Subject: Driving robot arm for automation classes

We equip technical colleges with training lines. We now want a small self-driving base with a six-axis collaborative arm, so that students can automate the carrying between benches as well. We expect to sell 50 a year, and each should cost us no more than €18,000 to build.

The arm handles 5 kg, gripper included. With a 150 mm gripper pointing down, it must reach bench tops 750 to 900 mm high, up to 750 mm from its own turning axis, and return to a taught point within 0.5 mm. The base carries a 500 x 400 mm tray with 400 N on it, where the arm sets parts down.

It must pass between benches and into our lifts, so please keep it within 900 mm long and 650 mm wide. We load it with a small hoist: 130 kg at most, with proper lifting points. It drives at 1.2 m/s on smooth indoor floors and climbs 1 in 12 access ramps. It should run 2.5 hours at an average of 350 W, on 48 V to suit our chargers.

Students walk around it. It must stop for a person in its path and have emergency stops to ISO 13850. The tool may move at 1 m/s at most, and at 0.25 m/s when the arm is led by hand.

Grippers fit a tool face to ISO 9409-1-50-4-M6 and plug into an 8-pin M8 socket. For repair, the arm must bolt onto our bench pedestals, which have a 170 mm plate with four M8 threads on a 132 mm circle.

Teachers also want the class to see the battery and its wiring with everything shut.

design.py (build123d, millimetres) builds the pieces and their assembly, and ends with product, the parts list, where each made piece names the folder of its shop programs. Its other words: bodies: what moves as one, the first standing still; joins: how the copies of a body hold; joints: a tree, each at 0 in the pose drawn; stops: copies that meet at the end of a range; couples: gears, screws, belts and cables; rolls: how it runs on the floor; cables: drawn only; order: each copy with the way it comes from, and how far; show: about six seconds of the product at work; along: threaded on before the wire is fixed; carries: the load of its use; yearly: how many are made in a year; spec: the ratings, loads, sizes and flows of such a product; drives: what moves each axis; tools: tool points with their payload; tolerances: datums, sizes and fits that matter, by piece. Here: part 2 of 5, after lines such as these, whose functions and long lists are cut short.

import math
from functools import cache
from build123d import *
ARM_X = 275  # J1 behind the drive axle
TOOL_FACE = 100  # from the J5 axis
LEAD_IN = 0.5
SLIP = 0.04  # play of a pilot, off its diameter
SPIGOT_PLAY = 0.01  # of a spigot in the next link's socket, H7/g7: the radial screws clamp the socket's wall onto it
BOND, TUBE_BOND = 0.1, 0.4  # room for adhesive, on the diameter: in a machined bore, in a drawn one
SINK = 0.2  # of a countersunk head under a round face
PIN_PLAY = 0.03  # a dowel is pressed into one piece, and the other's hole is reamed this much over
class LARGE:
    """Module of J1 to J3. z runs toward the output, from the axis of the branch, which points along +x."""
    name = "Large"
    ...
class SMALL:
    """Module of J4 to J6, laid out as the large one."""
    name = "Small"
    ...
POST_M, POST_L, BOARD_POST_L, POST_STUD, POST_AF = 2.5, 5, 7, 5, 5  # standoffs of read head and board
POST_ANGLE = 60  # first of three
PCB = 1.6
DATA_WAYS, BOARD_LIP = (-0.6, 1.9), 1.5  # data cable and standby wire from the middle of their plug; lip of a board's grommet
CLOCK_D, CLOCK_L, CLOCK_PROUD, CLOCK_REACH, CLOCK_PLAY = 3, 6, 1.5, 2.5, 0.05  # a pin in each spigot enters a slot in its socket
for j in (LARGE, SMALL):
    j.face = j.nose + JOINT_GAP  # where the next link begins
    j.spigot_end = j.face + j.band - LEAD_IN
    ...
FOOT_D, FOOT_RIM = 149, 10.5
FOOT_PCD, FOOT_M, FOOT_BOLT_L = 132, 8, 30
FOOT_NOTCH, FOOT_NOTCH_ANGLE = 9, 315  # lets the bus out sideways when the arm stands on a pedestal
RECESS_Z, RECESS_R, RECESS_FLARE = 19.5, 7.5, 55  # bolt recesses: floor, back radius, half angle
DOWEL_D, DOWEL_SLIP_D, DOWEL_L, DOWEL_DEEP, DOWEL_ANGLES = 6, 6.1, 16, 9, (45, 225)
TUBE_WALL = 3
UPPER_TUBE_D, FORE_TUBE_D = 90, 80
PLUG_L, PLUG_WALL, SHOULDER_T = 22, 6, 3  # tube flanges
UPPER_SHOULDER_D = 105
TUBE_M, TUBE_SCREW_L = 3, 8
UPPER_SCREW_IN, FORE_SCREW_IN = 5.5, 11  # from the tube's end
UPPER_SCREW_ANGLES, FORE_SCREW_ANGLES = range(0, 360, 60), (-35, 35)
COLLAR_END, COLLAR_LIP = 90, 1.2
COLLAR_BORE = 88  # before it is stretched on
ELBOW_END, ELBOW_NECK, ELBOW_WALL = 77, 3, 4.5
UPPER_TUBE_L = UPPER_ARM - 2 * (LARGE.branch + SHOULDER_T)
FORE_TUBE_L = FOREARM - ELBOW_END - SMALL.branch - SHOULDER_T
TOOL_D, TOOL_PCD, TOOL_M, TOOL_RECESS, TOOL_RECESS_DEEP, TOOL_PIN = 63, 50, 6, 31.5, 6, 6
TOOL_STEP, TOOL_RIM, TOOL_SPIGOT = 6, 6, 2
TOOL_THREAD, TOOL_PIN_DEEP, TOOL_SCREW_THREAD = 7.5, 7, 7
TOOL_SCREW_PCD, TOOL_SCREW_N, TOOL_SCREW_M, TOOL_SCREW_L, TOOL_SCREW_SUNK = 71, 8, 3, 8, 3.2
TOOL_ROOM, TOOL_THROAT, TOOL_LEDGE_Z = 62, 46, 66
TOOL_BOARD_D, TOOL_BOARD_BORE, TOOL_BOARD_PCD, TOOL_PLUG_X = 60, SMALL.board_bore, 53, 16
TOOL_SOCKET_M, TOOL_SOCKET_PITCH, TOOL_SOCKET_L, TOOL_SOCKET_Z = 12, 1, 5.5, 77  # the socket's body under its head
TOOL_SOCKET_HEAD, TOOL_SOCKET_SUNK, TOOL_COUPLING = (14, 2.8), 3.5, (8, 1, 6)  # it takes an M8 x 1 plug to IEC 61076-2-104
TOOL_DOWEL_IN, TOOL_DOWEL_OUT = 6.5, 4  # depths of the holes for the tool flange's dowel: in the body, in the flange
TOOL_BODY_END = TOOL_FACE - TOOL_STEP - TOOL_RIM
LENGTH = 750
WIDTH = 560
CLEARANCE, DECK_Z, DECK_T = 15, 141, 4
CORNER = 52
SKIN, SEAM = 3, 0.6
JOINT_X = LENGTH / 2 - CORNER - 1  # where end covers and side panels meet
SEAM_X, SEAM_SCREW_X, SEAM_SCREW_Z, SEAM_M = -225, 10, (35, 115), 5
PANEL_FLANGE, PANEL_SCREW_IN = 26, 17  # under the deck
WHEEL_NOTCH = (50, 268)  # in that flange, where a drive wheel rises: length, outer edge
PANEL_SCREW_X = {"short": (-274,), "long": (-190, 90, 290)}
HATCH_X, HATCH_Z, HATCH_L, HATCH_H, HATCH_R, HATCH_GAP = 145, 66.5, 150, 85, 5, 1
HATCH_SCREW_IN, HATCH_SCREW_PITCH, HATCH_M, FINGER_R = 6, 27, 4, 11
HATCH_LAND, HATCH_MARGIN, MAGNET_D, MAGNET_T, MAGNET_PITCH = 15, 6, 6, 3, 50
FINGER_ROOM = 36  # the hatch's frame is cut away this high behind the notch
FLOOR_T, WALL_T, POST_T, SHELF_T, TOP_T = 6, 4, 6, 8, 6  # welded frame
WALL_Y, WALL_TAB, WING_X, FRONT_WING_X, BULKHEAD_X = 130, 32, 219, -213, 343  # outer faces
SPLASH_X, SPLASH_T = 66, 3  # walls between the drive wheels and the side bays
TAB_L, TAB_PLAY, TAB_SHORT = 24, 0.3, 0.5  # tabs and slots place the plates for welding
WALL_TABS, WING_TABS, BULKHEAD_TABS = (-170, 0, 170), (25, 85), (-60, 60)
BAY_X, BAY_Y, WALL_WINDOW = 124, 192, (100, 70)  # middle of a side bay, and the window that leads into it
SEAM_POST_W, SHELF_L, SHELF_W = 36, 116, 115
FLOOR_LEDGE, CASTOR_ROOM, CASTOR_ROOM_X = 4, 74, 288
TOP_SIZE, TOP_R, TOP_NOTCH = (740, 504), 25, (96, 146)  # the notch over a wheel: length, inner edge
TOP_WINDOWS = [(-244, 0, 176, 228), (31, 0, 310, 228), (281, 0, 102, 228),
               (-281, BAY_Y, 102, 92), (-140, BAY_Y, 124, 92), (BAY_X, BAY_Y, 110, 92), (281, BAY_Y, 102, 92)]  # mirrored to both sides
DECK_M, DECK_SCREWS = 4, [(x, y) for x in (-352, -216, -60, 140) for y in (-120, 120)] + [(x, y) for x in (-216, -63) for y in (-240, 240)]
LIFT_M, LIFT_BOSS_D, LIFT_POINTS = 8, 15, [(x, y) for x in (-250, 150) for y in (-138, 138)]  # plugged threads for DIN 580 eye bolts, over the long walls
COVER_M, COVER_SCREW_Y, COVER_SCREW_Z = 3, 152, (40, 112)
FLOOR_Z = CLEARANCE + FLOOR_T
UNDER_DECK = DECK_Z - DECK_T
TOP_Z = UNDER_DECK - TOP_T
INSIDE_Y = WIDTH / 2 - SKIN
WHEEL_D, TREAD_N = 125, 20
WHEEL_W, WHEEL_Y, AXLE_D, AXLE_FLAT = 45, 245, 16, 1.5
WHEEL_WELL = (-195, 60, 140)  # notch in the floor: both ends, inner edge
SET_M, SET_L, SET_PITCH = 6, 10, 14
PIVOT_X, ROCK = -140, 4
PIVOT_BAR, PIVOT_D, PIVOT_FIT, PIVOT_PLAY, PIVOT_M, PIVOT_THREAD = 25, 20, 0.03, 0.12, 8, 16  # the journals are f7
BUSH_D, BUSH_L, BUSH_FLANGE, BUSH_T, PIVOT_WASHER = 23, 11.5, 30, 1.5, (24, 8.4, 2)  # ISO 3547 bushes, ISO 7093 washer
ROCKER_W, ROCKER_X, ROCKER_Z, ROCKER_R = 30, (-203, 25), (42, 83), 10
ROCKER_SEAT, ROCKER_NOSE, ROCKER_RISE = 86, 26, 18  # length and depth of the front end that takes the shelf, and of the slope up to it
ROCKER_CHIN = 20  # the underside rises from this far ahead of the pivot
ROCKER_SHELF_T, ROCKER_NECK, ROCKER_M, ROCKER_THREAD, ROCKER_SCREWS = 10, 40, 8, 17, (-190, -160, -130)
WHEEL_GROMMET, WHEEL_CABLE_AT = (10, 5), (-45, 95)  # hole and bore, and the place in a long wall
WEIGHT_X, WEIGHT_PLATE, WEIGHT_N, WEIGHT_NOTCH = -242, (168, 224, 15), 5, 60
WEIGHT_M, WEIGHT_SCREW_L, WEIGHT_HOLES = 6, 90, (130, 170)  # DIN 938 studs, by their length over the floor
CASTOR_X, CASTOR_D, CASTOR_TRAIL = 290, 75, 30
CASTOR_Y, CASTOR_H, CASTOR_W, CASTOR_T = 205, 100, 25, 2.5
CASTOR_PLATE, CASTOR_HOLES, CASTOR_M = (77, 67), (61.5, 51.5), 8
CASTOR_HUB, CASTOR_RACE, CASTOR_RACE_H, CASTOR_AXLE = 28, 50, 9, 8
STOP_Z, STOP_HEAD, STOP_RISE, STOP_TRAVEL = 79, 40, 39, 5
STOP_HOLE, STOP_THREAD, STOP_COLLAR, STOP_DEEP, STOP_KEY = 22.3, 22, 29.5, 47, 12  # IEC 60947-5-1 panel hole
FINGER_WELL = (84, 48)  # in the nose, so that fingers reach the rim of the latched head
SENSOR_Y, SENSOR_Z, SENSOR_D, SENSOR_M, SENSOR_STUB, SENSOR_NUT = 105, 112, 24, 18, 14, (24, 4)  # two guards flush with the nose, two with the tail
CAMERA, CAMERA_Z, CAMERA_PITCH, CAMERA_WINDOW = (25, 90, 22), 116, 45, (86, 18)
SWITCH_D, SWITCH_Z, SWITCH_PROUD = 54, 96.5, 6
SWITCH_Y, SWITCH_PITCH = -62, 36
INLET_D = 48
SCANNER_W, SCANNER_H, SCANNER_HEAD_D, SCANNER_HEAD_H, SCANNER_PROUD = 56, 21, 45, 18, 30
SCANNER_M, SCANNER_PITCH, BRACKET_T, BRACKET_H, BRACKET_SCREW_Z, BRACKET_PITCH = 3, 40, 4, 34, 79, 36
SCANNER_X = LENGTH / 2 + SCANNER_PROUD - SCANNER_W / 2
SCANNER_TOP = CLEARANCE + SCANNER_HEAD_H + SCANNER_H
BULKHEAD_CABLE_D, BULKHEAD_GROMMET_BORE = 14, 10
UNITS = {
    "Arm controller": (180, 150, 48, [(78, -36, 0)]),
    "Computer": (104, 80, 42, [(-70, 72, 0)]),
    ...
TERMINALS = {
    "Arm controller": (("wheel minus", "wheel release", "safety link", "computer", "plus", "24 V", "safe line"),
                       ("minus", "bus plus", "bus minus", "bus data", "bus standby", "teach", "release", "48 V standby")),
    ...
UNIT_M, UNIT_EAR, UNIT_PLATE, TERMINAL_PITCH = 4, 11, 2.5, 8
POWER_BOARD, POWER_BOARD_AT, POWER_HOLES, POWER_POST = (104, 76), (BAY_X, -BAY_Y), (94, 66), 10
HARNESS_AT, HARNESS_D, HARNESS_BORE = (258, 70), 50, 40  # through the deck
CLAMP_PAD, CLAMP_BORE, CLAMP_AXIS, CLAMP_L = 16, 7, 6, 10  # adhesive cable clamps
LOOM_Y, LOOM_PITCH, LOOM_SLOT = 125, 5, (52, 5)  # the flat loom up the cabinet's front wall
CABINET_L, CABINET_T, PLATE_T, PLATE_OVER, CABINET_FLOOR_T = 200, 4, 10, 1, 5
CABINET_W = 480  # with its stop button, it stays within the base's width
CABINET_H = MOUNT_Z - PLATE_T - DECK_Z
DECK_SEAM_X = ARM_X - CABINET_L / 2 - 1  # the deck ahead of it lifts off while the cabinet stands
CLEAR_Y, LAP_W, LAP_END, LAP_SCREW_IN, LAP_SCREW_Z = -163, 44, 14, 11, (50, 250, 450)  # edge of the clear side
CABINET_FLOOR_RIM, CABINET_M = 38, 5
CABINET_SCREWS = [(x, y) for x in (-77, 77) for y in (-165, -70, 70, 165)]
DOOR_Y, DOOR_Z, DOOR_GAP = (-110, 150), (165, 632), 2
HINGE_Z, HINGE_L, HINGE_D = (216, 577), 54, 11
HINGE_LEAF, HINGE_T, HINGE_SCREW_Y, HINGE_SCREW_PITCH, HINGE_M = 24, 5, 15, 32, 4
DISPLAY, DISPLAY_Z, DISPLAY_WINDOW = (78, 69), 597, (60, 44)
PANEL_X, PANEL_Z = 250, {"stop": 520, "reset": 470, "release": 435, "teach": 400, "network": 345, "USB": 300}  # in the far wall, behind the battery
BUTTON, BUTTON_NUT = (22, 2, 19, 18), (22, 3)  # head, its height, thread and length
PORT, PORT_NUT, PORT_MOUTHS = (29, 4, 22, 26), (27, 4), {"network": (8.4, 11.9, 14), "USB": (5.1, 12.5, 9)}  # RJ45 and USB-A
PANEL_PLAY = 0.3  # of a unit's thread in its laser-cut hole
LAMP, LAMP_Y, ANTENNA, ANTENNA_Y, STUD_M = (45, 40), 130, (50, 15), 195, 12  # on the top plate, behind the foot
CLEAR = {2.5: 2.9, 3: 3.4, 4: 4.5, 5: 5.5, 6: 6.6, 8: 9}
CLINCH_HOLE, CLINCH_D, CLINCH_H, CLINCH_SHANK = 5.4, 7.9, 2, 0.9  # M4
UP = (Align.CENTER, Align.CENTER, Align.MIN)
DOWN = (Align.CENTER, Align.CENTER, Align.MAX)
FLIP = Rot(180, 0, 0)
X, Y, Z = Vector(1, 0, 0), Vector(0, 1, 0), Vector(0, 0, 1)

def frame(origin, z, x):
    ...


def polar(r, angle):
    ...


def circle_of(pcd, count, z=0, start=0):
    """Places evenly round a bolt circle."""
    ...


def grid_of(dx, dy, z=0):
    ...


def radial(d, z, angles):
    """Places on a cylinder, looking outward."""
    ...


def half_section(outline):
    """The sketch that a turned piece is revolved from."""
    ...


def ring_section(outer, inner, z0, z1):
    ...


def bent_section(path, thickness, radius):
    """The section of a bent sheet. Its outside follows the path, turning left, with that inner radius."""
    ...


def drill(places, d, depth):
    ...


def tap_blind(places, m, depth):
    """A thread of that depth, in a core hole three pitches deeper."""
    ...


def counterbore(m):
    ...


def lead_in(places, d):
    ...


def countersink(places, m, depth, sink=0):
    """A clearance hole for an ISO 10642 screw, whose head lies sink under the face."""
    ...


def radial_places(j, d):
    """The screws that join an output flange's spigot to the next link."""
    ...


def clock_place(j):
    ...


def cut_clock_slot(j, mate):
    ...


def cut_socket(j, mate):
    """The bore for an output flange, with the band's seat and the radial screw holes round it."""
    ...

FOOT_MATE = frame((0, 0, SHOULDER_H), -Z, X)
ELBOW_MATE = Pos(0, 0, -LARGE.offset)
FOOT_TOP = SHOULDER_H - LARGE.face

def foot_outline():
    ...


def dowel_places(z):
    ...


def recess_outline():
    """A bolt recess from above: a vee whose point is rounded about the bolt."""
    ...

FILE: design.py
def make_foot():
    with BuildPart() as part:
        revolve(half_section(foot_outline()), Axis.Z)
        for angle in range(0, 360, 90):
            extrude(Pos(0, 0, RECESS_Z) * Rot(0, 0, angle) * recess_outline(), FOOT_TOP, mode=Mode.SUBTRACT)
        drill(circle_of(FOOT_PCD, 4, RECESS_Z), CLEAR[FOOT_M], RECESS_Z)
        drill([p * FLIP for p in dowel_places(0)], DOWEL_SLIP_D, DOWEL_DEEP)
        with Locations(Rot(0, 0, FOOT_NOTCH_ANGLE)):
            Box(FOOT_D, FOOT_NOTCH, 2 * FOOT_NOTCH, align=(Align.MIN, Align.CENTER, Align.CENTER), mode=Mode.SUBTRACT)
        countersink([FOOT_MATE * p for p in radial_places(LARGE, LARGE.neck)], LARGE.radial_m, 7, SINK)
        cut_clock_slot(LARGE, FOOT_MATE)
    return part.part


def tube_flange_outline(j, tube_d, shoulder_d):
    """A spigot like an output flange's, a shoulder, and a plug that is bonded into the tube."""
    plug, seat = tube_d - 2 * TUBE_WALL - TUBE_BOND, j.face - SHOULDER_T
    bore = min(tube_d - 2 * TUBE_WALL, j.socket) - 2 * PLUG_WALL
    return [
        (j.socket - SPIGOT_PLAY, j.spigot_end, LEAD_IN), (j.socket - SPIGOT_PLAY, j.face), (shoulder_d, j.face), (shoulder_d, seat), (plug, seat),
        (plug, seat - PLUG_L, 1), (bore, seat - PLUG_L, LEAD_IN), (bore, j.spigot_end, LEAD_IN)]


def plug_places(j, tube_d, screw_in, angles):
    return radial(tube_d - 2 * TUBE_WALL, j.face - SHOULDER_T - screw_in, angles)


UPPER_FLANGE = (LARGE, tube_flange_outline(LARGE, UPPER_TUBE_D, UPPER_SHOULDER_D), plug_places(LARGE, UPPER_TUBE_D, UPPER_SCREW_IN, UPPER_SCREW_ANGLES))
FOREARM_FLANGE = (SMALL, tube_flange_outline(SMALL, FORE_TUBE_D, SMALL.branch_d), plug_places(SMALL, FORE_TUBE_D, FORE_SCREW_IN, [180 + a for a in FORE_SCREW_ANGLES]))


def tube_flange(j, outline, plug_screws):
    bore = outline[-1][0]
    with BuildPart() as part:
        revolve(half_section(outline), Axis.Z)
        drill(radial_places(j, j.socket), j.radial_m, (j.socket - bore) / 2 + 1)
        drill(clock_place(j), CLOCK_D, (j.socket - bore) / 2 + 1)
        drill(plug_screws, TUBE_M, 2 * PLUG_WALL)
    return part.part


def make_upper_arm_flange():
    return tube_flange(*UPPER_FLANGE)


def make_forearm_flange():
    return tube_flange(*FOREARM_FLANGE)


def tube_screws(d, length, screw_in, angles):
    return [p for z in (screw_in, length - screw_in) for p in radial(d, z, angles)]


UPPER_TUBE_SCREWS = tube_screws(UPPER_TUBE_D, UPPER_TUBE_L, UPPER_SCREW_IN, UPPER_SCREW_ANGLES)
FORE_TUBE_SCREWS = tube_screws(FORE_TUBE_D, FORE_TUBE_L, FORE_SCREW_IN, FORE_SCREW_ANGLES)


def tube_outline(d, length):
    return [(d, 0, 0.3), (d, length, 0.3), (d - 2 * TUBE_WALL, length, LEAD_IN), (d - 2 * TUBE_WALL, 0, LEAD_IN)]


def link_tube(d, length, screws):
    with BuildPart() as part:
        revolve(half_section(tube_outline(d, length)), Axis.Z)
        countersink(screws, TUBE_M, TUBE_WALL + 1, SINK)
    return part.part


def make_upper_arm_tube():
    return link_tube(UPPER_TUBE_D, UPPER_TUBE_L, UPPER_TUBE_SCREWS)


def make_forearm_tube():
    return link_tube(FORE_TUBE_D, FORE_TUBE_L, FORE_TUBE_SCREWS)


def collar_outlines():
    """Outside and inside of a collar, with z counted from the housing's axis."""
    j = LARGE
    start, step = j.branch - j.band, j.branch + SHOULDER_T
    outside = [(j.branch_d, start), (j.branch_d, j.branch), (UPPER_TUBE_D + 2 * COLLAR_LIP, COLLAR_END)]
    inside = [(j.band_bore, start), (j.band_bore, j.branch), (UPPER_SHOULDER_D + 0.4, j.branch + 0.3), (UPPER_SHOULDER_D + 0.4, step + 0.2),
              (UPPER_TUBE_D + 8, step + 0.4), (COLLAR_BORE, COLLAR_END - 3), (COLLAR_BORE, COLLAR_END)]
    return outside, inside


def make_collar():
    outside, inside = collar_outlines()
    with BuildPart() as part:
        revolve(half_section(outside + inside[::-1]), Axis.Z)
    return part.part


ELBOW_START = LARGE.band + ELBOW_NECK - LARGE.branch  # where the bend leaves the socket's neck
ELBOW_PLUG = FORE_TUBE_D - 2 * TUBE_WALL - TUBE_BOND
ELBOW_THROAT = FORE_TUBE_D - 2 * (TUBE_WALL + PLUG_WALL)


def elbow_bend(first_wall=0, wall=0, last_wall=0):
    """The elbow's bend, lofted through circles that narrow from the socket to the tube; with walls, the room in it."""
    big, small, steps, sections = LARGE.branch_d / 2, FORE_TUBE_D / 2, 6, []
    for k in range(steps + 1):
        cos, sin = polar(1, 90 * k / steps)
        throat = Vector(ELBOW_END - (ELBOW_END - big) * cos, 0, ELBOW_START - (ELBOW_START + small) * sin)
        heel = Vector(ELBOW_END - (ELBOW_END + big) * cos, 0, ELBOW_START - (ELBOW_START - small) * sin)
        less = wall + (first_wall - wall) * cos ** 12 + (last_wall - wall) * sin ** 12
        across = (throat - heel).normalized()
        plane = Plane((throat + heel) / 2, across, across.cross(Y))
        sections.append(Wire.make_circle((throat - heel).length / 2 - less, plane))
    return Solid.make_loft(sections)


@cache
def elbow_skin():
    with BuildPart() as skin:
        add(elbow_bend())
        with Locations((0, 0, ELBOW_START)):
            Cylinder(LARGE.branch_d / 2, LARGE.band + ELBOW_NECK, align=DOWN)
    return skin.part


@cache
def elbow_room():
    return elbow_bend((LARGE.branch_d - LARGE.pocket) / 2, ELBOW_WALL, (FORE_TUBE_D - ELBOW_THROAT) / 2)


ELBOW_TUBE = frame((ELBOW_END, 0, 0), X, Z)
ELBOW_SCREWS = [ELBOW_TUBE * p for p in radial(ELBOW_PLUG, FORE_SCREW_IN, FORE_SCREW_ANGLES)]


def make_elbow():
    with BuildPart() as part:
        add(elbow_skin())
        add(elbow_room(), mode=Mode.SUBTRACT)
        drill([Pos(0, 0, ELBOW_START)], LARGE.pocket, LARGE.band + ELBOW_NECK)
        plug = half_section([(ELBOW_THROAT, 0), (ELBOW_PLUG, 0), (ELBOW_PLUG, PLUG_L, 1), (ELBOW_THROAT, PLUG_L)])
        revolve(ELBOW_TUBE * plug, Axis.X)
        cut_socket(LARGE, ELBOW_MATE)
        drill(ELBOW_SCREWS, TUBE_M, PLUG_WALL + 1)
    return part.part


def tool_body_outline():
    j, floor = SMALL, SMALL.face + SMALL.band
    return [
        (j.neck, j.face), (j.neck, floor), (j.d, floor), (j.d, TOOL_BODY_END, 0.3), (TOOL_ROOM, TOOL_BODY_END, LEAD_IN), (TOOL_ROOM, TOOL_LEDGE_Z),
        (TOOL_THROAT, TOOL_LEDGE_Z), (TOOL_THROAT, floor), (j.socket, floor), (j.socket, j.face, LEAD_IN)]


def tool_screw_places(z):
    return circle_of(TOOL_SCREW_PCD, TOOL_SCREW_N, z, 180 / TOOL_SCREW_N)


def tool_board_places(z):
    return circle_of(TOOL_BOARD_PCD, 3, z, POST_ANGLE)


def tool_dowel(z):
    return circle_of(TOOL_SCREW_PCD, 1, z, 180)


TOOL_SOCKET_MOUTH, TOOL_SOCKET_PLACE = (radial(d, TOOL_SOCKET_Z, [0])[0] for d in (SMALL.d, SMALL.d - 2 * TOOL_SOCKET_SUNK))


def make_tool_body():
    with BuildPart() as part:
        revolve(half_section(tool_body_outline()), Axis.Z)
        countersink(radial_places(SMALL, SMALL.neck), SMALL.radial_m, 6, SINK)
        tap_blind(tool_screw_places(TOOL_BODY_END), TOOL_SCREW_M, TOOL_SCREW_THREAD)
        drill(tool_board_places(TOOL_LEDGE_Z), POST_M, TOOL_LEDGE_Z - SMALL.face - SMALL.band)
        drill(tool_dowel(TOOL_BODY_END), SMALL.dowel_d, TOOL_DOWEL_IN)
        drill([TOOL_SOCKET_MOUTH], TOOL_SOCKET_HEAD[0] + 1, TOOL_SOCKET_SUNK)
        drill([TOOL_SOCKET_PLACE], TOOL_SOCKET_M, TOOL_SOCKET_L + 2)
        cut_clock_slot(SMALL, Pos())
    return part.part


def tool_flange_outline():
    back, step, floor = TOOL_BODY_END - TOOL_SPIGOT, TOOL_FACE - TOOL_STEP, TOOL_FACE - TOOL_RECESS_DEEP
    return [
        (0, back), (TOOL_ROOM - SLIP, back, LEAD_IN), (TOOL_ROOM - SLIP, TOOL_BODY_END), (SMALL.d, TOOL_BODY_END, 0.3), (SMALL.d, step, LEAD_IN),
        (TOOL_D, step), (TOOL_D, TOOL_FACE, LEAD_IN), (TOOL_RECESS, TOOL_FACE, LEAD_IN), (TOOL_RECESS, floor), (0, floor)]


TOOL_PLACES, TOOL_PIN_PLACE = circle_of(TOOL_PCD, 4, TOOL_FACE, 45), circle_of(TOOL_PCD, 1, TOOL_FACE)
TOOL_FLANGE_DOWEL = tool_dowel(TOOL_BODY_END)[0] * FLIP


def make_tool_flange():
    with BuildPart() as part:
        revolve(half_section(tool_flange_outline()), Axis.Z)
        tap_blind(TOOL_PLACES, TOOL_M, TOOL_THREAD)
        drill(TOOL_PIN_PLACE, TOOL_PIN, TOOL_PIN_DEEP)
        drill(tool_screw_places(TOOL_FACE - TOOL_STEP), counterbore(TOOL_SCREW_M), TOOL_SCREW_SUNK)
        drill(tool_screw_places(TOOL_FACE - TOOL_STEP), CLEAR[TOOL_SCREW_M], TOOL_RIM)
        drill([TOOL_FLANGE_DOWEL], SMALL.dowel_d + PIN_PLAY, TOOL_DOWEL_OUT)
    return part.part


def make_tool_board():
    """Supply and signals for a tool."""
    with BuildPart() as part:
        with BuildSketch():
            Circle(TOOL_BOARD_D / 2)
            Circle(TOOL_BOARD_BORE / 2, mode=Mode.SUBTRACT)
            with Locations(*tool_board_places(0)):
                Circle(POST_M / 2 + 0.1, mode=Mode.SUBTRACT)
        extrude(amount=PCB)
    return part.part


def make_tool_socket():
    """Its slotted head seals on the counterbore's floor; a plug's screw goes into the thread round the contact carrier."""
    (head, high), (coupling, _, deep) = TOOL_SOCKET_HEAD, TOOL_COUPLING
    with BuildPart() as part:
        revolve(half_section([
            (0, -TOOL_SOCKET_L), (TOOL_SOCKET_M, -TOOL_SOCKET_L, 0.6), (TOOL_SOCKET_M, 0), (head, 0), (head, high, 0.3), (coupling, high, 0.3),
            (coupling, high - deep), (5, high - deep), (5, high - 1.5), (0, high - 1.5)]), Axis.Z)
        with Locations((0, 0, high)):
            Box(head, 1.5, 1, align=DOWN, mode=Mode.SUBTRACT)
        drill(circle_of(3.3, 7, high) + [Pos(0, 0, high)], 0.7, deep)
    return part.part


# ---------------------------------------------------------------- base: welded frame

FRAME_H = TOP_Z - FLOOR_Z
SIDES = (-1, 1)
WING_W = INSIDE_Y - POST_T - WALL_Y
UNIT_PLACES = {name: [Pos(x, y) * Rot(0, 0, turn) for x, y, turn in copies] for name, (*_, copies) in UNITS.items()}
CROSS_PLATES = {"Front wing": (FRONT_WING_X + WALL_T / 2, WALL_T), "Splash wall": (SPLASH_X + SPLASH_T / 2, SPLASH_T), "Wing": (WING_X - WALL_T / 2, WALL_T)}
SHELF_Z = CASTOR_H + SHELF_T / 2 - FLOOR_Z


def unit_holes(name):
    """An electrical unit's screws: four in a wide one, two in a narrow one."""
    length, width = UNITS[name][:2]
    return grid_of(length - UNIT_EAR, width - 20) if width > 60 else [Pos(s * (length - UNIT_EAR) / 2, 0) for s in SIDES]


UNIT_SCREWS = [place * p for name, places in UNIT_PLACES.items() for place in places for p in unit_holes(name)]
POWER_POSTS = [Pos(*POWER_BOARD_AT) * p for p in grid_of(*POWER_HOLES)]


def weight_screws(z):
    return [Pos(WEIGHT_X, 0) * p for p in grid_of(*WEIGHT_HOLES, z)]


def slots(places, length, width):
    """Slots for tabs of that section."""
    with Locations(*places):
        Rectangle(length + TAB_PLAY, width + TAB_PLAY, mode=Mode.SUBTRACT)


def upright_slots():
    """Where the long walls and the bulkheads enter the floor and the top frame."""
    slots([(x, s * (WALL_Y - WALL_T / 2)) for x in WALL_TABS for s in SIDES], TAB_L, WALL_T)
    slots([(s * (BULKHEAD_X - WALL_T / 2), y) for y in BULKHEAD_TABS for s in SIDES], WALL_T, TAB_L)


def upright_tabs(along, floor):
    """The tabs on an upright plate's lower and upper edge."""
    with Locations(*[(u, floor + TAB_SHORT - FLOOR_T) for u in along]):
        Rectangle(TAB_L, FLOOR_T + FRAME_H + TOP_T - 2 * TAB_SHORT, align=(Align.CENTER, Align.MIN))


def make_floor():
    """Thick steel, to keep the weight low; it is open under the rockers, and the castors swing in its open corners."""
    front, rear, inner = WHEEL_WELL
    with BuildPart() as part:
        with BuildSketch():
            Rectangle(2 * (WING_X + FLOOR_LEDGE), 2 * INSIDE_Y)
            Rectangle(2 * (BULKHEAD_X + 2 * FLOOR_LEDGE), 2 * (WALL_Y + FLOOR_LEDGE))
            with Locations(*[((front + rear) / 2, s * INSIDE_Y) for s in SIDES]):
                RectangleRounded(rear - front, 2 * (INSIDE_Y - inner), 6, mode=Mode.SUBTRACT)
            with Locations(*[(x, s * CASTOR_Y) for x in (-CASTOR_ROOM_X, WING_X + CASTOR_ROOM + 1) for s in SIDES]):
                Circle(CASTOR_ROOM, mode=Mode.SUBTRACT)
            upright_slots()
        extrude(amount=FLOOR_T)
        drill([Pos(0, 0, FLOOR_T) * p for p in UNIT_SCREWS], UNIT_M, FLOOR_T)
        drill([Pos(0, 0, FLOOR_T) * p for p in POWER_POSTS], 3, FLOOR_T)
        drill(weight_screws(FLOOR_T), WEIGHT_M, FLOOR_T)
    return part.part


def wall_tab_places(side):
    return [frame((s * (LENGTH / 2 - SKIN), side * (COVER_SCREW_Y - WALL_Y), z - FLOOR_Z), s * X, Z) for s in SIDES for z in COVER_SCREW_Z]


def long_wall(side):
    """A beam from end to end; its bent ends take the end covers' screws."""
    end = LENGTH / 2 - SKIN
    with BuildPart() as part:
        extrude(bent_section([(-end, WALL_TAB), (-end, -WALL_T), (end, -WALL_T), (end, WALL_TAB)], WALL_T, WALL_T), DECK_Z, both=True)
        with BuildSketch(Plane.XZ):
            Rectangle(LENGTH, FRAME_H, align=(Align.CENTER, Align.MIN))
            upright_tabs(WALL_TABS, 0)
        extrude(amount=2 * WALL_TAB, both=True, mode=Mode.INTERSECT)
        with BuildSketch(Plane.XZ):
            with Locations((BAY_X, FRAME_H / 2)):
                RectangleRounded(*WALL_WINDOW, 10)
            with Locations((PIVOT_X, WHEEL_D / 2 - FLOOR_Z)):
                Circle((PIVOT_BAR + TAB_PLAY) / 2)
            with Locations((WHEEL_CABLE_AT[0], WHEEL_CABLE_AT[1] - FLOOR_Z)):
                Circle(WHEEL_GROMMET[0] / 2)
            for x, thickness in CROSS_PLATES.values():
                with Locations(*[(x, z) for z in WING_TABS]):
                    Rectangle(thickness + TAB_PLAY, TAB_L + TAB_PLAY)
            with Locations((WING_X + SHELF_L / 2, SHELF_Z)):
                Rectangle(TAB_L + TAB_PLAY, SHELF_T + TAB_PLAY)
        extrude(amount=WALL_T, mode=Mode.SUBTRACT)
        drill(wall_tab_places(1), COVER_M, WALL_T)
        if side < 0:
            mirror(about=Plane.XZ, mode=Mode.REPLACE)
    return part.part


def make_left_long_wall():
    return long_wall(-1)


def make_right_long_wall():
    return long_wall(1)


def cross_plate(thickness, opening=None):
    """From a long wall to the side. An opening is its middle and its size."""
    with BuildPart() as part:
        with BuildSketch():
            Rectangle(WING_W, FRAME_H, align=Align.MIN)
            with Locations(*[(0, z) for z in WING_TABS]):
                Rectangle(2 * (WALL_T - TAB_SHORT), TAB_L)
            if opening:
                with Locations(opening[0]):
                    Rectangle(*opening[1], mode=Mode.SUBTRACT)
        extrude(amount=thickness / 2, both=True)
    return part.part


def make_wing():
    """Carries a rear castor's shelf, and shuts a side bay toward that castor."""
    return cross_plate(WALL_T, ((SHELF_W / 2, SHELF_Z), (TAB_L + TAB_PLAY, SHELF_T + TAB_PLAY)))


def make_splash_wall():
    return cross_plate(SPLASH_T)


def rocker_stop(face, way):
    """The height at which a face of the rocker's shelf crosses the front wing, at one end of its swing."""
    cos, sin = polar(1, ROCK)
    return round(WHEEL_D / 2 + (face - WHEEL_D / 2 + way * (PIVOT_X - FRONT_WING_X) * sin) / cos, 1)


def make_front_wing():
    """The rocker's shelf passes through its window, and stops on the sill and on the lintel."""
    sill, lintel = rocker_stop(CASTOR_H, -1), rocker_stop(CASTOR_H + ROCKER_SHELF_T, 1)
    return cross_plate(WALL_T, ((CASTOR_Y - WALL_Y, (sill + lintel) / 2 - FLOOR_Z), (ROCKER_NECK + 6, lintel - sill)))


def shelf_holes():
    """The castor's bolts, from the shelf's inner corner."""
    return [Pos(CASTOR_X - WING_X, CASTOR_Y - WALL_Y, SHELF_T) * p for p in grid_of(*CASTOR_HOLES)]


def make_castor_shelf():
    with BuildPart() as part:
        with BuildSketch() as outline:
            Rectangle(SHELF_L, SHELF_W, align=Align.MIN)
            fillet(outline.vertices().sort_by_distance((0, 0, 0))[-1], 12)
            with Locations(Pos(SHELF_L / 2, 0), Pos(0, SHELF_W / 2) * Rot(0, 0, 90)):
                Rectangle(TAB_L, 2 * (WALL_T - TAB_SHORT))
        extrude(amount=SHELF_T)
        drill(shelf_holes(), CASTOR_M, SHELF_T)
    return part.part


def seam_holes():
    return [Pos(s * SEAM_SCREW_X, z - FLOOR_Z, POST_T) for s in SIDES for z in SEAM_SCREW_Z]


def make_seam_post():
    with BuildPart() as part:
        with BuildSketch():
            Rectangle(SEAM_POST_W, FRAME_H - 2, align=(Align.CENTER, Align.MIN))
        extrude(amount=POST_T)
        drill(seam_holes(), SEAM_M, POST_T)
    return part.part


def hatch_holes(z):
    return [Pos(HATCH_SCREW_IN - HATCH_L / 2, s * HATCH_SCREW_PITCH / 2, z) for s in SIDES]


def magnet_places(z):
    return [Pos((HATCH_L - HATCH_LAND) / 2, s * MAGNET_PITCH / 2, z) for s in SIDES]


def make_hatch_frame():
    """Backs the hatch and the panel round it."""
    with BuildPart() as part:
        with BuildSketch():
            with Locations((0, FLOOR_Z - HATCH_Z)):
                Rectangle(HATCH_L + 2 * HATCH_MARGIN, FRAME_H - 2, align=(Align.CENTER, Align.MIN))
            RectangleRounded(HATCH_L - 2 * HATCH_LAND, HATCH_H - 2 * HATCH_MARGIN, 8, mode=Mode.SUBTRACT)
            with Locations((HATCH_L / 4, 0)):
                RectangleRounded(HATCH_L / 2, FINGER_ROOM, 8, mode=Mode.SUBTRACT)
        extrude(amount=POST_T)
        drill(hatch_holes(POST_T), HATCH_M, POST_T)
        drill(magnet_places(POST_T), MAGNET_D + BOND, MAGNET_T)
    return part.part


BULKHEAD_W = 2 * (WALL_Y - WALL_T)
CAMERA_HOLES = [(s * CAMERA_PITCH / 2, CAMERA_Z) for s in SIDES]
SWITCH_HOLES = [(y + s * SWITCH_PITCH / 2, SWITCH_Z) for y in (SWITCH_Y, -SWITCH_Y) for s in SIDES]
SENSOR_HOLES = [(s * SENSOR_Y, SENSOR_Z) for s in SIDES]
BRACKET_HOLES = [(s * BRACKET_PITCH / 2, BRACKET_SCREW_Z) for s in SIDES]
FRONT_CABLE, SCANNER_CABLE = (0, CAMERA_Z), (0, SCANNER_TOP - SCANNER_H / 2)
SWITCH_CABLES = [(SWITCH_Y, SWITCH_Z), (-SWITCH_Y, SWITCH_Z)]


def bulkhead(holes):
    """A plate between the long walls. Holes are a diameter and its places across and above the floor."""
    with BuildPart() as part:
        with BuildSketch():
            with Locations((0, FLOOR_Z)):
                Rectangle(BULKHEAD_W, FRAME_H, align=(Align.CENTER, Align.MIN))
            upright_tabs(BULKHEAD_TABS, FLOOR_Z)
            for d, places in holes:
                with Locations(*places):
                    Circle(d / 2, mode=Mode.SUBTRACT)
        extrude(amount=WALL_T)
    return part.part


def make_front_bulkhead():
    return bulkhead([(STOP_HOLE, [(0, STOP_Z)]), (CLEAR[4], CAMERA_HOLES), (BULKHEAD_CABLE_D, [FRONT_CABLE]), (SENSOR_M + PANEL_PLAY, SENSOR_HOLES)])


def make_rear_bulkhead():
    return bulkhead([(CLEAR[4], SWITCH_HOLES), (4, BRACKET_HOLES), (BULKHEAD_CABLE_D + 6, SWITCH_CABLES), (BULKHEAD_CABLE_D, [SCANNER_CABLE]),
                     (SENSOR_M + PANEL_PLAY, SENSOR_HOLES)])


def make_top_frame():
    with BuildPart() as part:
        with BuildSketch():
            RectangleRounded(*TOP_SIZE, TOP_R)
            for x, y, length, width in TOP_WINDOWS:
                with Locations(*sorted({(x, s * y) for s in SIDES})):
                    RectangleRounded(length, width, 6, mode=Mode.SUBTRACT)
            with Locations(*[(0, s * INSIDE_Y) for s in SIDES]):
                RectangleRounded(TOP_NOTCH[0], 2 * (INSIDE_Y - TOP_NOTCH[1]), 6, mode=Mode.SUBTRACT)
            upright_slots()
        extrude(amount=TOP_T)
        drill([Pos(x, y, TOP_T) for x, y in DECK_SCREWS], DECK_M, TOP_T)
        drill([Pos(ARM_X + x, y, TOP_T) for x, y in CABINET_SCREWS], CABINET_M, TOP_T)
        drill([Pos(x, y, TOP_T) for x, y in LIFT_POINTS], LIFT_M, TOP_T)
    return part.part


def make_lifting_boss():
    """Welded under the top frame and tapped with it, to take an eye bolt's whole thread."""
    with BuildPart() as part:
        with BuildSketch():
            Circle(LIFT_BOSS_D / 2)
        extrude(amount=SHELF_T)
        drill([Pos(0, 0, SHELF_T)], LIFT_M, SHELF_T)
    return part.part


def make_counterweight():
    """One plate of the stack; the stop button's contacts lie in its notch."""
    length, width, thickness = WEIGHT_PLATE
    with BuildPart() as part:
        with BuildSketch():
            with Locations((WEIGHT_X, 0)):
                RectangleRounded(length, width, 8)
            with Locations((WEIGHT_X - length / 2, 0)):
                RectangleRounded(2 * WEIGHT_NOTCH, WEIGHT_NOTCH, 8, mode=Mode.SUBTRACT)
        extrude(amount=thickness)
        drill(weight_screws(thickness), CLEAR[WEIGHT_M], thickness)
    return part.part


# ---------------------------------------------------------------- base: covers

PANEL_SCREWS = [(x, s * (WIDTH / 2 - PANEL_SCREW_IN)) for s in SIDES for xs in PANEL_SCREW_X.values() for x in xs]
FRONT_DECK_SCREWS = DECK_SCREWS + [(x, y) for x, y in PANEL_SCREWS if x < DECK_SEAM_X]
REAR_DECK_SCREWS = [(x, y) for x, y in PANEL_SCREWS if x > DECK_SEAM_X]

PANEL_SPAN = {"short": (-JOINT_X + SEAM / 2, SEAM_X - SEAM / 2), "long": (SEAM_X + SEAM / 2, JOINT_X - SEAM / 2)}


def make_deck():
    """The free deck is the lid over the computer, the controllers and the power board."""
    with BuildPart() as part:
        with BuildSketch():
            RectangleRounded(LENGTH, WIDTH, CORNER)
            split(bisect_by=Plane.YZ.offset(DECK_SEAM_X - SEAM / 2), keep=Keep.BOTTOM)
        extrude(amount=DECK_T)
        countersink([Pos(x, y, DECK_T) for x, y in FRONT_DECK_SCREWS], DECK_M, DECK_T)
        drill([Pos(x, y, DECK_T) for x, y in LIFT_POINTS], CLEAR[LIFT_M], DECK_T)
    return part.part


def make_rear_deck():
    """Clamped between the cabinet and the frame."""
    with BuildPart() as part:
        with BuildSketch():
            RectangleRounded(LENGTH, WIDTH, CORNER)
            split(bisect_by=Plane.YZ.offset(DECK_SEAM_X + SEAM / 2), keep=Keep.TOP)
        extrude(amount=DECK_T)
        countersink([Pos(x, y, DECK_T) for x, y in REAR_DECK_SCREWS], DECK_M, DECK_T)
        drill([Pos(ARM_X + x, y, DECK_T) for x, y in CABINET_SCREWS], CLEAR[CABINET_M], DECK_T)
        drill([Pos(*HARNESS_AT, DECK_T)], HARNESS_D, DECK_T)
    return part.part


def cover_screw_places():
    return [frame((LENGTH / 2, s * COVER_SCREW_Y, z), X, Z) for s in SIDES for z in COVER_SCREW_Z]


def end_cover(openings):
    """A rolled cover for the +x end; the openings are a sketch on its end face."""
    start, end, side = JOINT_X + SEAM / 2, LENGTH / 2, WIDTH / 2
    section = bent_section([(start, -side), (end, -side), (end, side), (start, side)], SKIN, CORNER - SKIN)
    with BuildPart() as part:
        extrude(Pos(0, 0, CLEARANCE) * section, UNDER_DECK - CLEARANCE, dir=Z)
        extrude(Plane.YZ.offset(end) * openings, SKIN, dir=-X, mode=Mode.SUBTRACT)
        countersink(cover_screw_places(), COVER_M, SKIN)
    return part.part


def make_nose():
    with BuildSketch() as openings:
        with Locations((0, STOP_Z)):
            SlotOverall(*FINGER_WELL)
        with Locations(*SENSOR_HOLES):
            Circle(SENSOR_D / 2 + 0.5)
        with Locations((0, CAMERA_Z)):
            SlotOverall(*CAMERA_WINDOW)
    return end_cover(openings.sketch)


def make_tail():
    with BuildSketch() as openings:
        with Locations((SWITCH_Y, SWITCH_Z)):
            Circle(SWITCH_D / 2 + 0.5)
        with Locations((-SWITCH_Y, SWITCH_Z)):
            Circle(INLET_D / 2 + 0.5)
        with Locations(*SENSOR_HOLES):
            Circle(SENSOR_D / 2 + 0.5)
        RectangleRounded(SCANNER_W + 2, 2 * (SCANNER_TOP + BRACKET_T + 3), 2)
    return end_cover(openings.sketch)


def clinch_places(kind, side):
    return [Pos(x, side * (WIDTH / 2 - PANEL_SCREW_IN), UNDER_DECK) for x in PANEL_SCREW_X[kind]]


def side_panel(kind, side, hatch=False):
    """A flat panel whose top edge is bent in under the deck."""
    x0, x1 = PANEL_SPAN[kind]
    y = side * WIDTH / 2
    path = [(y, CLEARANCE), (y, UNDER_DECK), (y - side * PANEL_FLANGE, UNDER_DECK)][::side]
    screw_x = SEAM_X + (SEAM_SCREW_X if kind == "long" else -SEAM_SCREW_X)
    with BuildPart() as part:
        extrude(Plane.YZ.offset(x0) * bent_section(path, SKIN, SKIN), x1 - x0, dir=X)
        drill([frame((screw_x, y, z), side * Y, X) for z in SEAM_SCREW_Z], CLEAR[SEAM_M], SKIN)
        drill(clinch_places(kind, side), CLINCH_HOLE, SKIN)
        if kind == "long":
            with BuildSketch(Plane.XY.offset(UNDER_DECK)):
                RectangleRounded(WHEEL_NOTCH[0], 2 * WHEEL_NOTCH[1], SKIN)
            extrude(amount=-SKIN, mode=Mode.SUBTRACT)
        if hatch:
            with BuildSketch(Plane.XZ.offset(INSIDE_Y)):
                with Locations((HATCH_X, HATCH_Z)):
                    RectangleRounded(HATCH_L + 2 * HATCH_GAP, HATCH_H + 2 * HATCH_GAP, HATCH_R + HATCH_GAP)
            extrude(amount=SKIN, mode=Mode.SUBTRACT)
    return part.part


def make_left_short_panel():
    return side_panel("short", -1)


def make_right_short_panel():
    return side_panel("short", 1)


def make_left_long_panel():
    return side_panel("long", -1, hatch=True)


def make_right_long_panel():
    return side_panel("long", 1)


def make_hatch():
    """Gives access to the fuses. Two screws hold one edge, two magnets the other."""
    with BuildPart() as part:
        with BuildSketch():
            RectangleRounded(HATCH_L, HATCH_H, HATCH_R)
            with Locations((HATCH_L / 2, 0)):
                Circle(FINGER_R, mode=Mode.SUBTRACT)
        extrude(amount=SKIN)
        drill(hatch_holes(SKIN), CLEAR[HATCH_M], SKIN)
    return part.part


def scanner_places(z):
    return grid_of(SCANNER_PITCH, SCANNER_PITCH, z)


def bracket_holes():
    return [Pos(SCANNER_X - BULKHEAD_X, 0) * p for p in scanner_places(BRACKET_T)]


def make_scanner_bracket():
    """Roofs the scanner, and bears a knock of 300 N on its end."""
    reach = LENGTH / 2 + SCANNER_PROUD - BULKHEAD_X
    with BuildPart() as part:
        extrude(Plane.XZ.offset(-SCANNER_W / 2) * bent_section([(0, BRACKET_H), (0, 0), (reach, 0)], BRACKET_T, BRACKET_T), SCANNER_W, dir=-Y)
        countersink(bracket_holes(), SCANNER_M, BRACKET_T)
        drill([frame((BRACKET_T, y, z - SCANNER_TOP), X, Z) for y, z in BRACKET_HOLES], CLEAR[4], BRACKET_T)
    return part.part


# ---------------------------------------------------------------- base: running gear

AXLE_Z = WHEEL_D / 2
PIVOT_SHOULDER = CASTOR_Y - ROCKER_W / 2 - BUSH_T - PIVOT_PLAY
PIVOT_END = CASTOR_Y + ROCKER_W / 2 + BUSH_T + PIVOT_PLAY


def set_screw_places(z):
    return [Pos(0, s * SET_PITCH / 2, z) for s in SIDES]


def rocker_bore(x, side):
    """The mouth of the wheel's or the pivot's bore."""
    return [frame((x, side * ROCKER_W / 2, AXLE_Z), side * Y, X)]


def rocker_screws(z):
    return [Pos(x, 0, z) for x in ROCKER_SCREWS]


def rocker_outline():
    """Seen from the side; its front end rises to the height of the castor's plate."""
    (front, rear), (low, high) = ROCKER_X, ROCKER_Z
    seat_end = front + ROCKER_SEAT
    with BuildSketch() as outline:
        Polygon((rear, low), (rear, high), (seat_end + ROCKER_RISE, high), (seat_end, CASTOR_H), (front, CASTOR_H), (front, CASTOR_H - ROCKER_NOSE),
                (PIVOT_X - ROCKER_CHIN, low), align=None)
        fillet([v for v in outline.vertices() if v.Y < CASTOR_H], ROCKER_R)
    return outline.sketch


def make_rocker():
    """Two set screws on the axle's flat take the motor's torque."""
    with BuildPart() as part:
        extrude(Plane.XZ * rocker_outline(), ROCKER_W / 2, both=True)
        for x, d in ((0, AXLE_D), (PIVOT_X, BUSH_D)):
            drill(rocker_bore(x, 1), d, ROCKER_W)
            lead_in(rocker_bore(x, 1) + rocker_bore(x, -1), d)
        drill(set_screw_places(ROCKER_Z[1]), SET_M, ROCKER_Z[1] - AXLE_Z)
        tap_blind(rocker_screws(CASTOR_H), ROCKER_M, ROCKER_THREAD)
    return part.part


def rocker_shelf_holes():
    return [Pos(-CASTOR_X, 0) * p for p in grid_of(*CASTOR_HOLES, ROCKER_SHELF_T)]


def make_rocker_shelf():
    """Reaches from the rocker over a front castor."""
    with BuildPart() as part:
        with BuildSketch() as outline:
            with Locations((-CASTOR_X, 0)):
                Rectangle(CASTOR_PLATE[0] + 10, CASTOR_PLATE[1] + 10)
                Rectangle(CASTOR_X + ROCKER_X[0] + ROCKER_SEAT, ROCKER_NECK, align=(Align.MIN, Align.CENTER))
            fillet(outline.vertices(), 8)
        extrude(amount=ROCKER_SHELF_T)
        drill(rocker_shelf_holes(), CASTOR_M, ROCKER_SHELF_T)
        drill(rocker_screws(ROCKER_SHELF_T), CLEAR[ROCKER_M], ROCKER_SHELF_T)
    return part.part


def pivot_outline():
    journal = PIVOT_D - PIVOT_FIT
    half = [(PIVOT_BAR, PIVOT_SHOULDER, 0.3), (journal, PIVOT_SHOULDER), (journal, PIVOT_END, 1), (0, PIVOT_END)]
    return [(c[0], -c[1], *c[2:]) for c in half[::-1]] + half


def make_pivot_axle():
    """Welded through both long walls; a washer on each end keeps a rocker on its journal."""
    with BuildPart() as part:
        revolve(half_section(pivot_outline()), Axis.Z)
        tap_blind([Pos(0, 0, PIVOT_END), FLIP * Pos(0, 0, PIVOT_END)], PIVOT_M, PIVOT_THREAD)
    return part.part


def make_pivot_bush():
    bore, end = PIVOT_D + 0.02, BUSH_T - BUSH_L
    with BuildPart() as part:
        revolve(half_section([(bore, end), (BUSH_D, end, 0.4), (BUSH_D, 0), (BUSH_FLANGE, 0), (BUSH_FLANGE, BUSH_T), (bore, BUSH_T, 0.4)]), Axis.Z)
    return part.part


def make_pivot_washer():
    outer, inner, thickness = PIVOT_WASHER
    with BuildPart() as part:
        revolve(ring_section(outer, inner, 0, thickness), Axis.Z)
    return part.part


HUB_STATOR_D, HUB_STATOR_W = 96, 30
AXLE_END = CASTOR_Y - ROCKER_W / 2 - WHEEL_Y - 2  # from the wheel's middle
AXLE_SHOULDER = CASTOR_Y + ROCKER_W / 2 - WHEEL_Y


def make_hub_motor_axle():
    """Axle with stator, encoder and brake."""
    half = HUB_STATOR_W / 2
    with BuildPart() as part:
        revolve(half_section([
            (0, AXLE_END), (AXLE_D - SLIP, AXLE_END, 1), (AXLE_D - SLIP, AXLE_SHOULDER), (AXLE_D + 4, AXLE_SHOULDER), (AXLE_D + 4, -half),
            (HUB_STATOR_D, -half), (HUB_STATOR_D, half), (0, half)]), Axis.Z)
        with Locations((AXLE_D / 2 - AXLE_FLAT, 0, AXLE_SHOULDER - 1)):
            Box(5, AXLE_D, WHEEL_W, align=(Align.MIN, Align.CENTER, Align.MAX), mode=Mode.SUBTRACT)
    return part.part


def make_hub_motor_wheel():
    """Magnet rim and covers under a grooved polyurethane tread."""
    half, room = WHEEL_W / 2, HUB_STATOR_W / 2 + 0.2
    with BuildPart() as part:
        revolve(half_section([
            (AXLE_D + 4.1, -half + 2), (WHEEL_D - 24, -half + 2), (WHEEL_D - 22, -half), (WHEEL_D, -half, 3), (WHEEL_D, half, 3), (WHEEL_D - 22, half),
            (WHEEL_D - 24, half - 2), (0, half - 2), (0, room), (HUB_STATOR_D + 1, room), (HUB_STATOR_D + 1, -room), (AXLE_D + 4.1, -room)]), Axis.Z)
        with Locations(*[Pos(0, 0, s * half) for s in SIDES]):
            with PolarLocations(WHEEL_D / 2, TREAD_N):
                Box(5, 4, WHEEL_W / 2, mode=Mode.SUBTRACT)
    return part.part


CASTOR_CROWN = -CASTOR_T - CASTOR_RACE_H
CASTOR_AXLE_AT = frame((-CASTOR_TRAIL, 0, CASTOR_D / 2 - CASTOR_H), Y, X)


def make_castor_plate():
    """Top plate, upper race and king pin."""
    under = CASTOR_CROWN - CASTOR_T - 0.2
    with BuildPart() as part:
        with BuildSketch():
            RectangleRounded(*CASTOR_PLATE, 6)
        extrude(amount=-CASTOR_T)
        revolve(half_section([
            (0, -CASTOR_T), (36, -CASTOR_T), (46, -CASTOR_T - 4.3), (10, -CASTOR_T - 4.3), (10, under), (15, under), (10, under - 2.4), (0, under - 2.4)]), Axis.Z)
        drill(grid_of(*CASTOR_HOLES), CASTOR_M + 0.2, CASTOR_T)
    return part.part


def make_castor_fork():
    half, low = CASTOR_HUB / 2 + CASTOR_T, -CASTOR_H
    section = bent_section([(half, low), (half, CASTOR_CROWN), (-half, CASTOR_CROWN), (-half, low)], CASTOR_T, 1.5 * CASTOR_T)
    with BuildPart() as part:
        extrude(Plane.YZ * section, CASTOR_D, both=True)
        with BuildSketch(Plane.XZ):
            with Locations((-CASTOR_TRAIL, CASTOR_D / 2 - CASTOR_H)):
                Circle(1.3 * CASTOR_AXLE)
            with Locations((0, CASTOR_CROWN - CASTOR_RACE_H / 2)):
                Rectangle(CASTOR_RACE, CASTOR_RACE_H)
            make_hull()
        extrude(amount=CASTOR_D, both=True, mode=Mode.INTERSECT)
        with Locations((0, 0, CASTOR_CROWN)):
            Cone(CASTOR_RACE / 2, 0.46 * CASTOR_RACE, CASTOR_RACE_H / 2, align=UP)
            Cylinder(5.1, 3 * CASTOR_RACE_H, mode=Mode.SUBTRACT)
        with Locations(CASTOR_AXLE_AT):
            Cylinder(CASTOR_AXLE / 2, 2 * half)
            with Locations(Pos(0, 0, half), FLIP * Pos(0, 0, half)):
                Cylinder(0.8 * CASTOR_AXLE, 2, align=UP)
    return part.part


def make_castor_wheel():
    half, hub = CASTOR_W / 2, CASTOR_HUB / 2 - 0.2
    side = [(CASTOR_D, half, 3), (CASTOR_D - 10, half), (CASTOR_D - 12, half - 2), (18, half - 2), (18, hub), (CASTOR_AXLE + 0.2, hub)]
    with BuildPart() as part:
        revolve(half_section(side + [(c[0], -c[1], *c[2:]) for c in side[::-1]]), Axis.Z)
    return part.part


# ---------------------------------------------------------------- base: electrical units

def terminal_places(name):
    """A unit's terminals by name, in a row at each end of its top."""
    length, _, height, _ = UNITS[name]
    return {label: Pos(end * (length / 2 - UNIT_EAR - 9), TERMINAL_PITCH * (k - (len(row) - 1) / 2), height)
            for end, row in zip(SIDES, TERMINALS[name]) for k, label in enumerate(row)}


def electrical_unit(name):
    length, width, height, _ = UNITS[name]
    case = length - 2 * UNIT_EAR
    with BuildPart() as part:
        with BuildSketch():
            RectangleRounded(length, width, 3)
        extrude(amount=UNIT_PLATE)
        with BuildSketch():
            RectangleRounded(case, width, 3)
        extrude(amount=height)
        if width > 60:
            with Locations((0, 0, height)):
                with GridLocations(0, 10, 1, int(width / 10) - 1):
                    Box(case - 50, 6, 8, mode=Mode.SUBTRACT)
        drill(terminal_places(name).values(), 5, 1)
        drill([Pos(0, 0, UNIT_PLATE) * p for p in unit_holes(name)], CLEAR[UNIT_M], UNIT_PLATE)
    return part.part


def make_power_board():
    """Fuses and terminals between the main switch and the loads, and the charger's fuse on copper of its own."""
    with BuildPart() as part:
        with BuildSketch():
            RectangleRounded(*POWER_BOARD, 3)
            with Locations(*grid_of(*POWER_HOLES)):
                Circle(1.6, mode=Mode.SUBTRACT)
        extrude(amount=PCB)
    return part.part


def make_stop_body():
    with BuildPart() as part:
        revolve(half_section([(0, -13), (STOP_THREAD, -13), (STOP_THREAD, 0), (STOP_COLLAR, 0), (STOP_COLLAR, 11, 1), (18.3, 11), (18.3, 5), (0, 5)]), Axis.Z)
        with Locations((0, 0, -13)):
            Box(STOP_KEY, STOP_KEY, 4, align=UP, mode=Mode.SUBTRACT)
    return part.part


def make_stop_head():
    with BuildPart() as part:
        revolve(half_section([(0, 10), (18, 10), (18, STOP_RISE - 19), (STOP_HEAD, STOP_RISE - 19, 1), (STOP_HEAD, STOP_RISE), (0, STOP_RISE)]), Axis.Z)
        fillet(part.edges().group_by(Axis.Z)[-1], 6)
    return part.part


def make_stop_nut():
    with BuildPart() as part:
        revolve(ring_section(STOP_COLLAR, STOP_THREAD, -WALL_T - 6, -WALL_T), Axis.Z)
        drill(circle_of(STOP_COLLAR, 12, -WALL_T), 3, 6)
    return part.part


def make_stop_contacts():
    with BuildPart() as part:
        with Locations((0, 0, -13)):
            Box(STOP_COLLAR, STOP_COLLAR, 6, align=DOWN)
            Box(STOP_KEY - 0.1, STOP_KEY - 0.1, 4, align=UP)
        with Locations((0, 0, -19)):
            with GridLocations(10, 0, 2, 1):
                Box(9.7, 38, STOP_DEEP - 19, align=DOWN)
    return part.part


def unit_back(pitch):
    """Two tapped holes in the back of a unit that is screwed to a bulkhead."""
    return [Pos(0, s * pitch / 2) * FLIP for s in SIDES]


def make_depth_camera():
    deep, wide, high = CAMERA
    with BuildPart() as part:
        with BuildSketch():
            SlotOverall(wide, high, rotation=90)
        extrude(amount=deep)
        drill([Pos(0, y, deep) for y in (-30, -8, 20, 33)], 9, 1)
        drill(unit_back(CAMERA_PITCH), 4, 8)
    return part.part


def make_main_switch():
    """A battery isolator whose flat knob lies in its round face."""
    length = LENGTH / 2 + SWITCH_PROUD - BULKHEAD_X
    with BuildPart() as part:
        revolve(half_section([(0, 0), (SWITCH_D, 0), (SWITCH_D, length, 2.5), (SWITCH_D - 10, length), (SWITCH_D - 12, length - 8), (0, length - 8)]), Axis.Z)
        with Locations((0, 0, length)):
            Box(SWITCH_D - 14, 8, 8, align=DOWN)
        drill(unit_back(SWITCH_PITCH), 4, 8)
    return part.part


def make_charging_socket():
    """A keyed inlet for the charger's plug: plus, minus and pilot, sunk out of a finger's reach."""
    length = LENGTH / 2 + SWITCH_PROUD - BULKHEAD_X
    with BuildPart() as part:
        revolve(half_section([(0, 0), (INLET_D, 0), (INLET_D, length, 2.5), (30, length, 1), (30, length - 16), (22, length - 16), (22, length - 2), (0, length - 2)]), Axis.Z)
        with Locations((14, 0, length)):
            Box(6, 4, 16, align=DOWN, mode=Mode.SUBTRACT)
        drill(circle_of(11, 3, length), 4, 14)
        drill(unit_back(SWITCH_PITCH), 4, 8)
    return part.part


def panel_unit(head, high, m, length):
    """A round unit that a nut holds in a panel: its head in front, its threaded body behind."""
    with BuildPart() as part:
        revolve(half_section([(0, -length), (m, -length, 0.6), (m, 0), (head, 0), (head, high, 0.6), (head - 6, high), (head - 7, high - 0.5), (0, high - 0.5)]), Axis.Z)
    return part.part


def data_port(name):
    with BuildPart() as part:
        add(panel_unit(*PORT))
        with Locations((0, 0, PORT[1])):
            Box(*PORT_MOUTHS[name], align=DOWN, mode=Mode.SUBTRACT)
    return part.part


def dome_unit(d, high):
    """A lamp or an antenna, on a hollow stud that screws into the top plate."""
    with BuildPart() as part:
        revolve(half_section([(0, -PLATE_T), (STUD_M, -PLATE_T, 1), (STUD_M, 0), (d, 0), (d, high), (0, high)]), Axis.Z)
        fillet(part.edges().group_by(Axis.Z)[-1], 0.4 * high)
    return part.part


def make_scanner():
    """A small laser scanner, hung head down."""
    with BuildPart() as part:
        with BuildSketch():
            RectangleRounded(SCANNER_W, SCANNER_W, 3)
        extrude(amount=-SCANNER_H)
        with Locations((0, 0, -SCANNER_H)):
            Cylinder(SCANNER_HEAD_D / 2, SCANNER_HEAD_H, align=DOWN)
        fillet(part.edges().group_by(Axis.Z)[0], 4)
        drill(scanner_places(0), SCANNER_M, 8)
    return part.part


def grommet(hole, bore, panel, lip=3):
    rim = hole + 2 * lip
    with BuildPart() as part:
        revolve(half_section([(bore, -2, 1), (hole, -2), (hole + 2.5, 0), (hole, 0), (hole, panel), (rim, panel), (rim, panel + 2, 1), (bore, panel + 2, 1)]), Axis.Z)
    return part.part


def board_grommet(j):
    return grommet(j.board_bore, j.grommet_bore, PCB, BOARD_LIP)


def make_cable_clamp():
    """The cable runs along x."""
    with BuildPart() as part:
        with BuildSketch():
            RectangleRounded(CLAMP_PAD, CLAMP_PAD, 2)
        extrude(amount=2)
        with BuildSketch(Plane.YZ):
            with Locations((0, CLAMP_AXIS)):
                Circle(CLAMP_AXIS - 1)
                Circle(CLAMP_BORE / 2, mode=Mode.SUBTRACT)
        extrude(amount=CLAMP_L / 2, both=True)
    return part.part


def make_loom_clamp():
    """The cables lie side by side, along x."""
    wide, high = LOOM_SLOT
    with BuildPart() as part:
        with BuildSketch():
            RectangleRounded(CLAMP_PAD, wide + 8, 2)
        extrude(amount=2)
        with BuildSketch(Plane.YZ):
            with Locations((0, CLAMP_AXIS)):
                RectangleRounded(wide + 4, high + 4, 2)
                RectangleRounded(wide, high, 1, mode=Mode.SUBTRACT)
        extrude(amount=CLAMP_L / 2, both=True)
    return part.part


# ---------------------------------------------------------------- cabinet, about the foot of J1's axis on the deck

HALF_L, INNER_L = CABINET_L / 2, CABINET_L / 2 - CABINET_T
DOOR_SIZE = (DOOR_Y[1] - DOOR_Y[0], DOOR_Z[1] - DOOR_Z[0])
DOOR_MIDDLE = (sum(DOOR_Y) / 2, sum(DOOR_Z) / 2)
HINGE_Y = DOOR_Y[0] + DOOR_GAP / 2
BUTTONS = ("reset", "release", "teach")
PANEL_HOLES = {"stop": STOP_HOLE} | dict.fromkeys(BUTTONS, BUTTON[2] + PANEL_PLAY) | dict.fromkeys(PORT_MOUTHS, PORT[2] + PANEL_PLAY)


def hinge_holes(side):
    """Across and above the floor: side -1 in the shell, 1 in the door."""
    return [(HINGE_Y + side * HINGE_SCREW_Y, z + s * HINGE_SCREW_PITCH / 2) for z in HINGE_Z for s in SIDES]


def shell_hinge_places():
    return [frame((HALF_L, y, z - DECK_Z), X, Z) for y, z in hinge_holes(-1)]


def make_cabinet_shell():
    """Front, far and rear wall in one rolled sheet; it carries the arm, and is aluminium to keep the weight low and forward."""
    start, side = CLEAR_Y + SEAM / 2, CABINET_W / 2
    section = bent_section([(HALF_L, start), (HALF_L, side), (-HALF_L, side), (-HALF_L, start)], CABINET_T, CORNER - CABINET_T)
    with BuildPart() as part:
        extrude(section, CABINET_H, dir=Z)
        with BuildSketch(Plane.YZ.offset(INNER_L)):
            with Locations((DOOR_MIDDLE[0], DOOR_MIDDLE[1] - DECK_Z)):
                RectangleRounded(*DOOR_SIZE, 8)
        extrude(amount=CABINET_T, mode=Mode.SUBTRACT)
        with BuildSketch(Plane.XZ.offset(-side)):
            with Locations((0, DISPLAY_Z - DECK_Z)):
                RectangleRounded(*DISPLAY_WINDOW, 3)
            for name, hole in PANEL_HOLES.items():
                with Locations((PANEL_X - ARM_X, PANEL_Z[name] - DECK_Z)):
                    Circle(hole / 2)
        extrude(amount=CABINET_T, mode=Mode.SUBTRACT)
        drill(shell_hinge_places(), CLINCH_HOLE, CABINET_T)
    return part.part


def clear_screw_places():
    return [frame((s * HALF_L, CLEAR_Y - LAP_SCREW_IN, z), s * X, Z) for s in SIDES for z in LAP_SCREW_Z]


def make_clear_side():
    start, side = CLEAR_Y - SEAM / 2, -CABINET_W / 2
    section = bent_section([(-HALF_L, start), (-HALF_L, side), (HALF_L, side), (HALF_L, start)], CABINET_T, CORNER - CABINET_T)
    with BuildPart() as part:
        extrude(Pos(0, 0, SEAM) * section, CABINET_H - 2 * SEAM, dir=Z)
        countersink(clear_screw_places(), COVER_M, CABINET_T)
    return part.part


def lap_holes():
    return [Pos(-LAP_SCREW_IN, z, CABINET_T) for z in LAP_SCREW_Z]
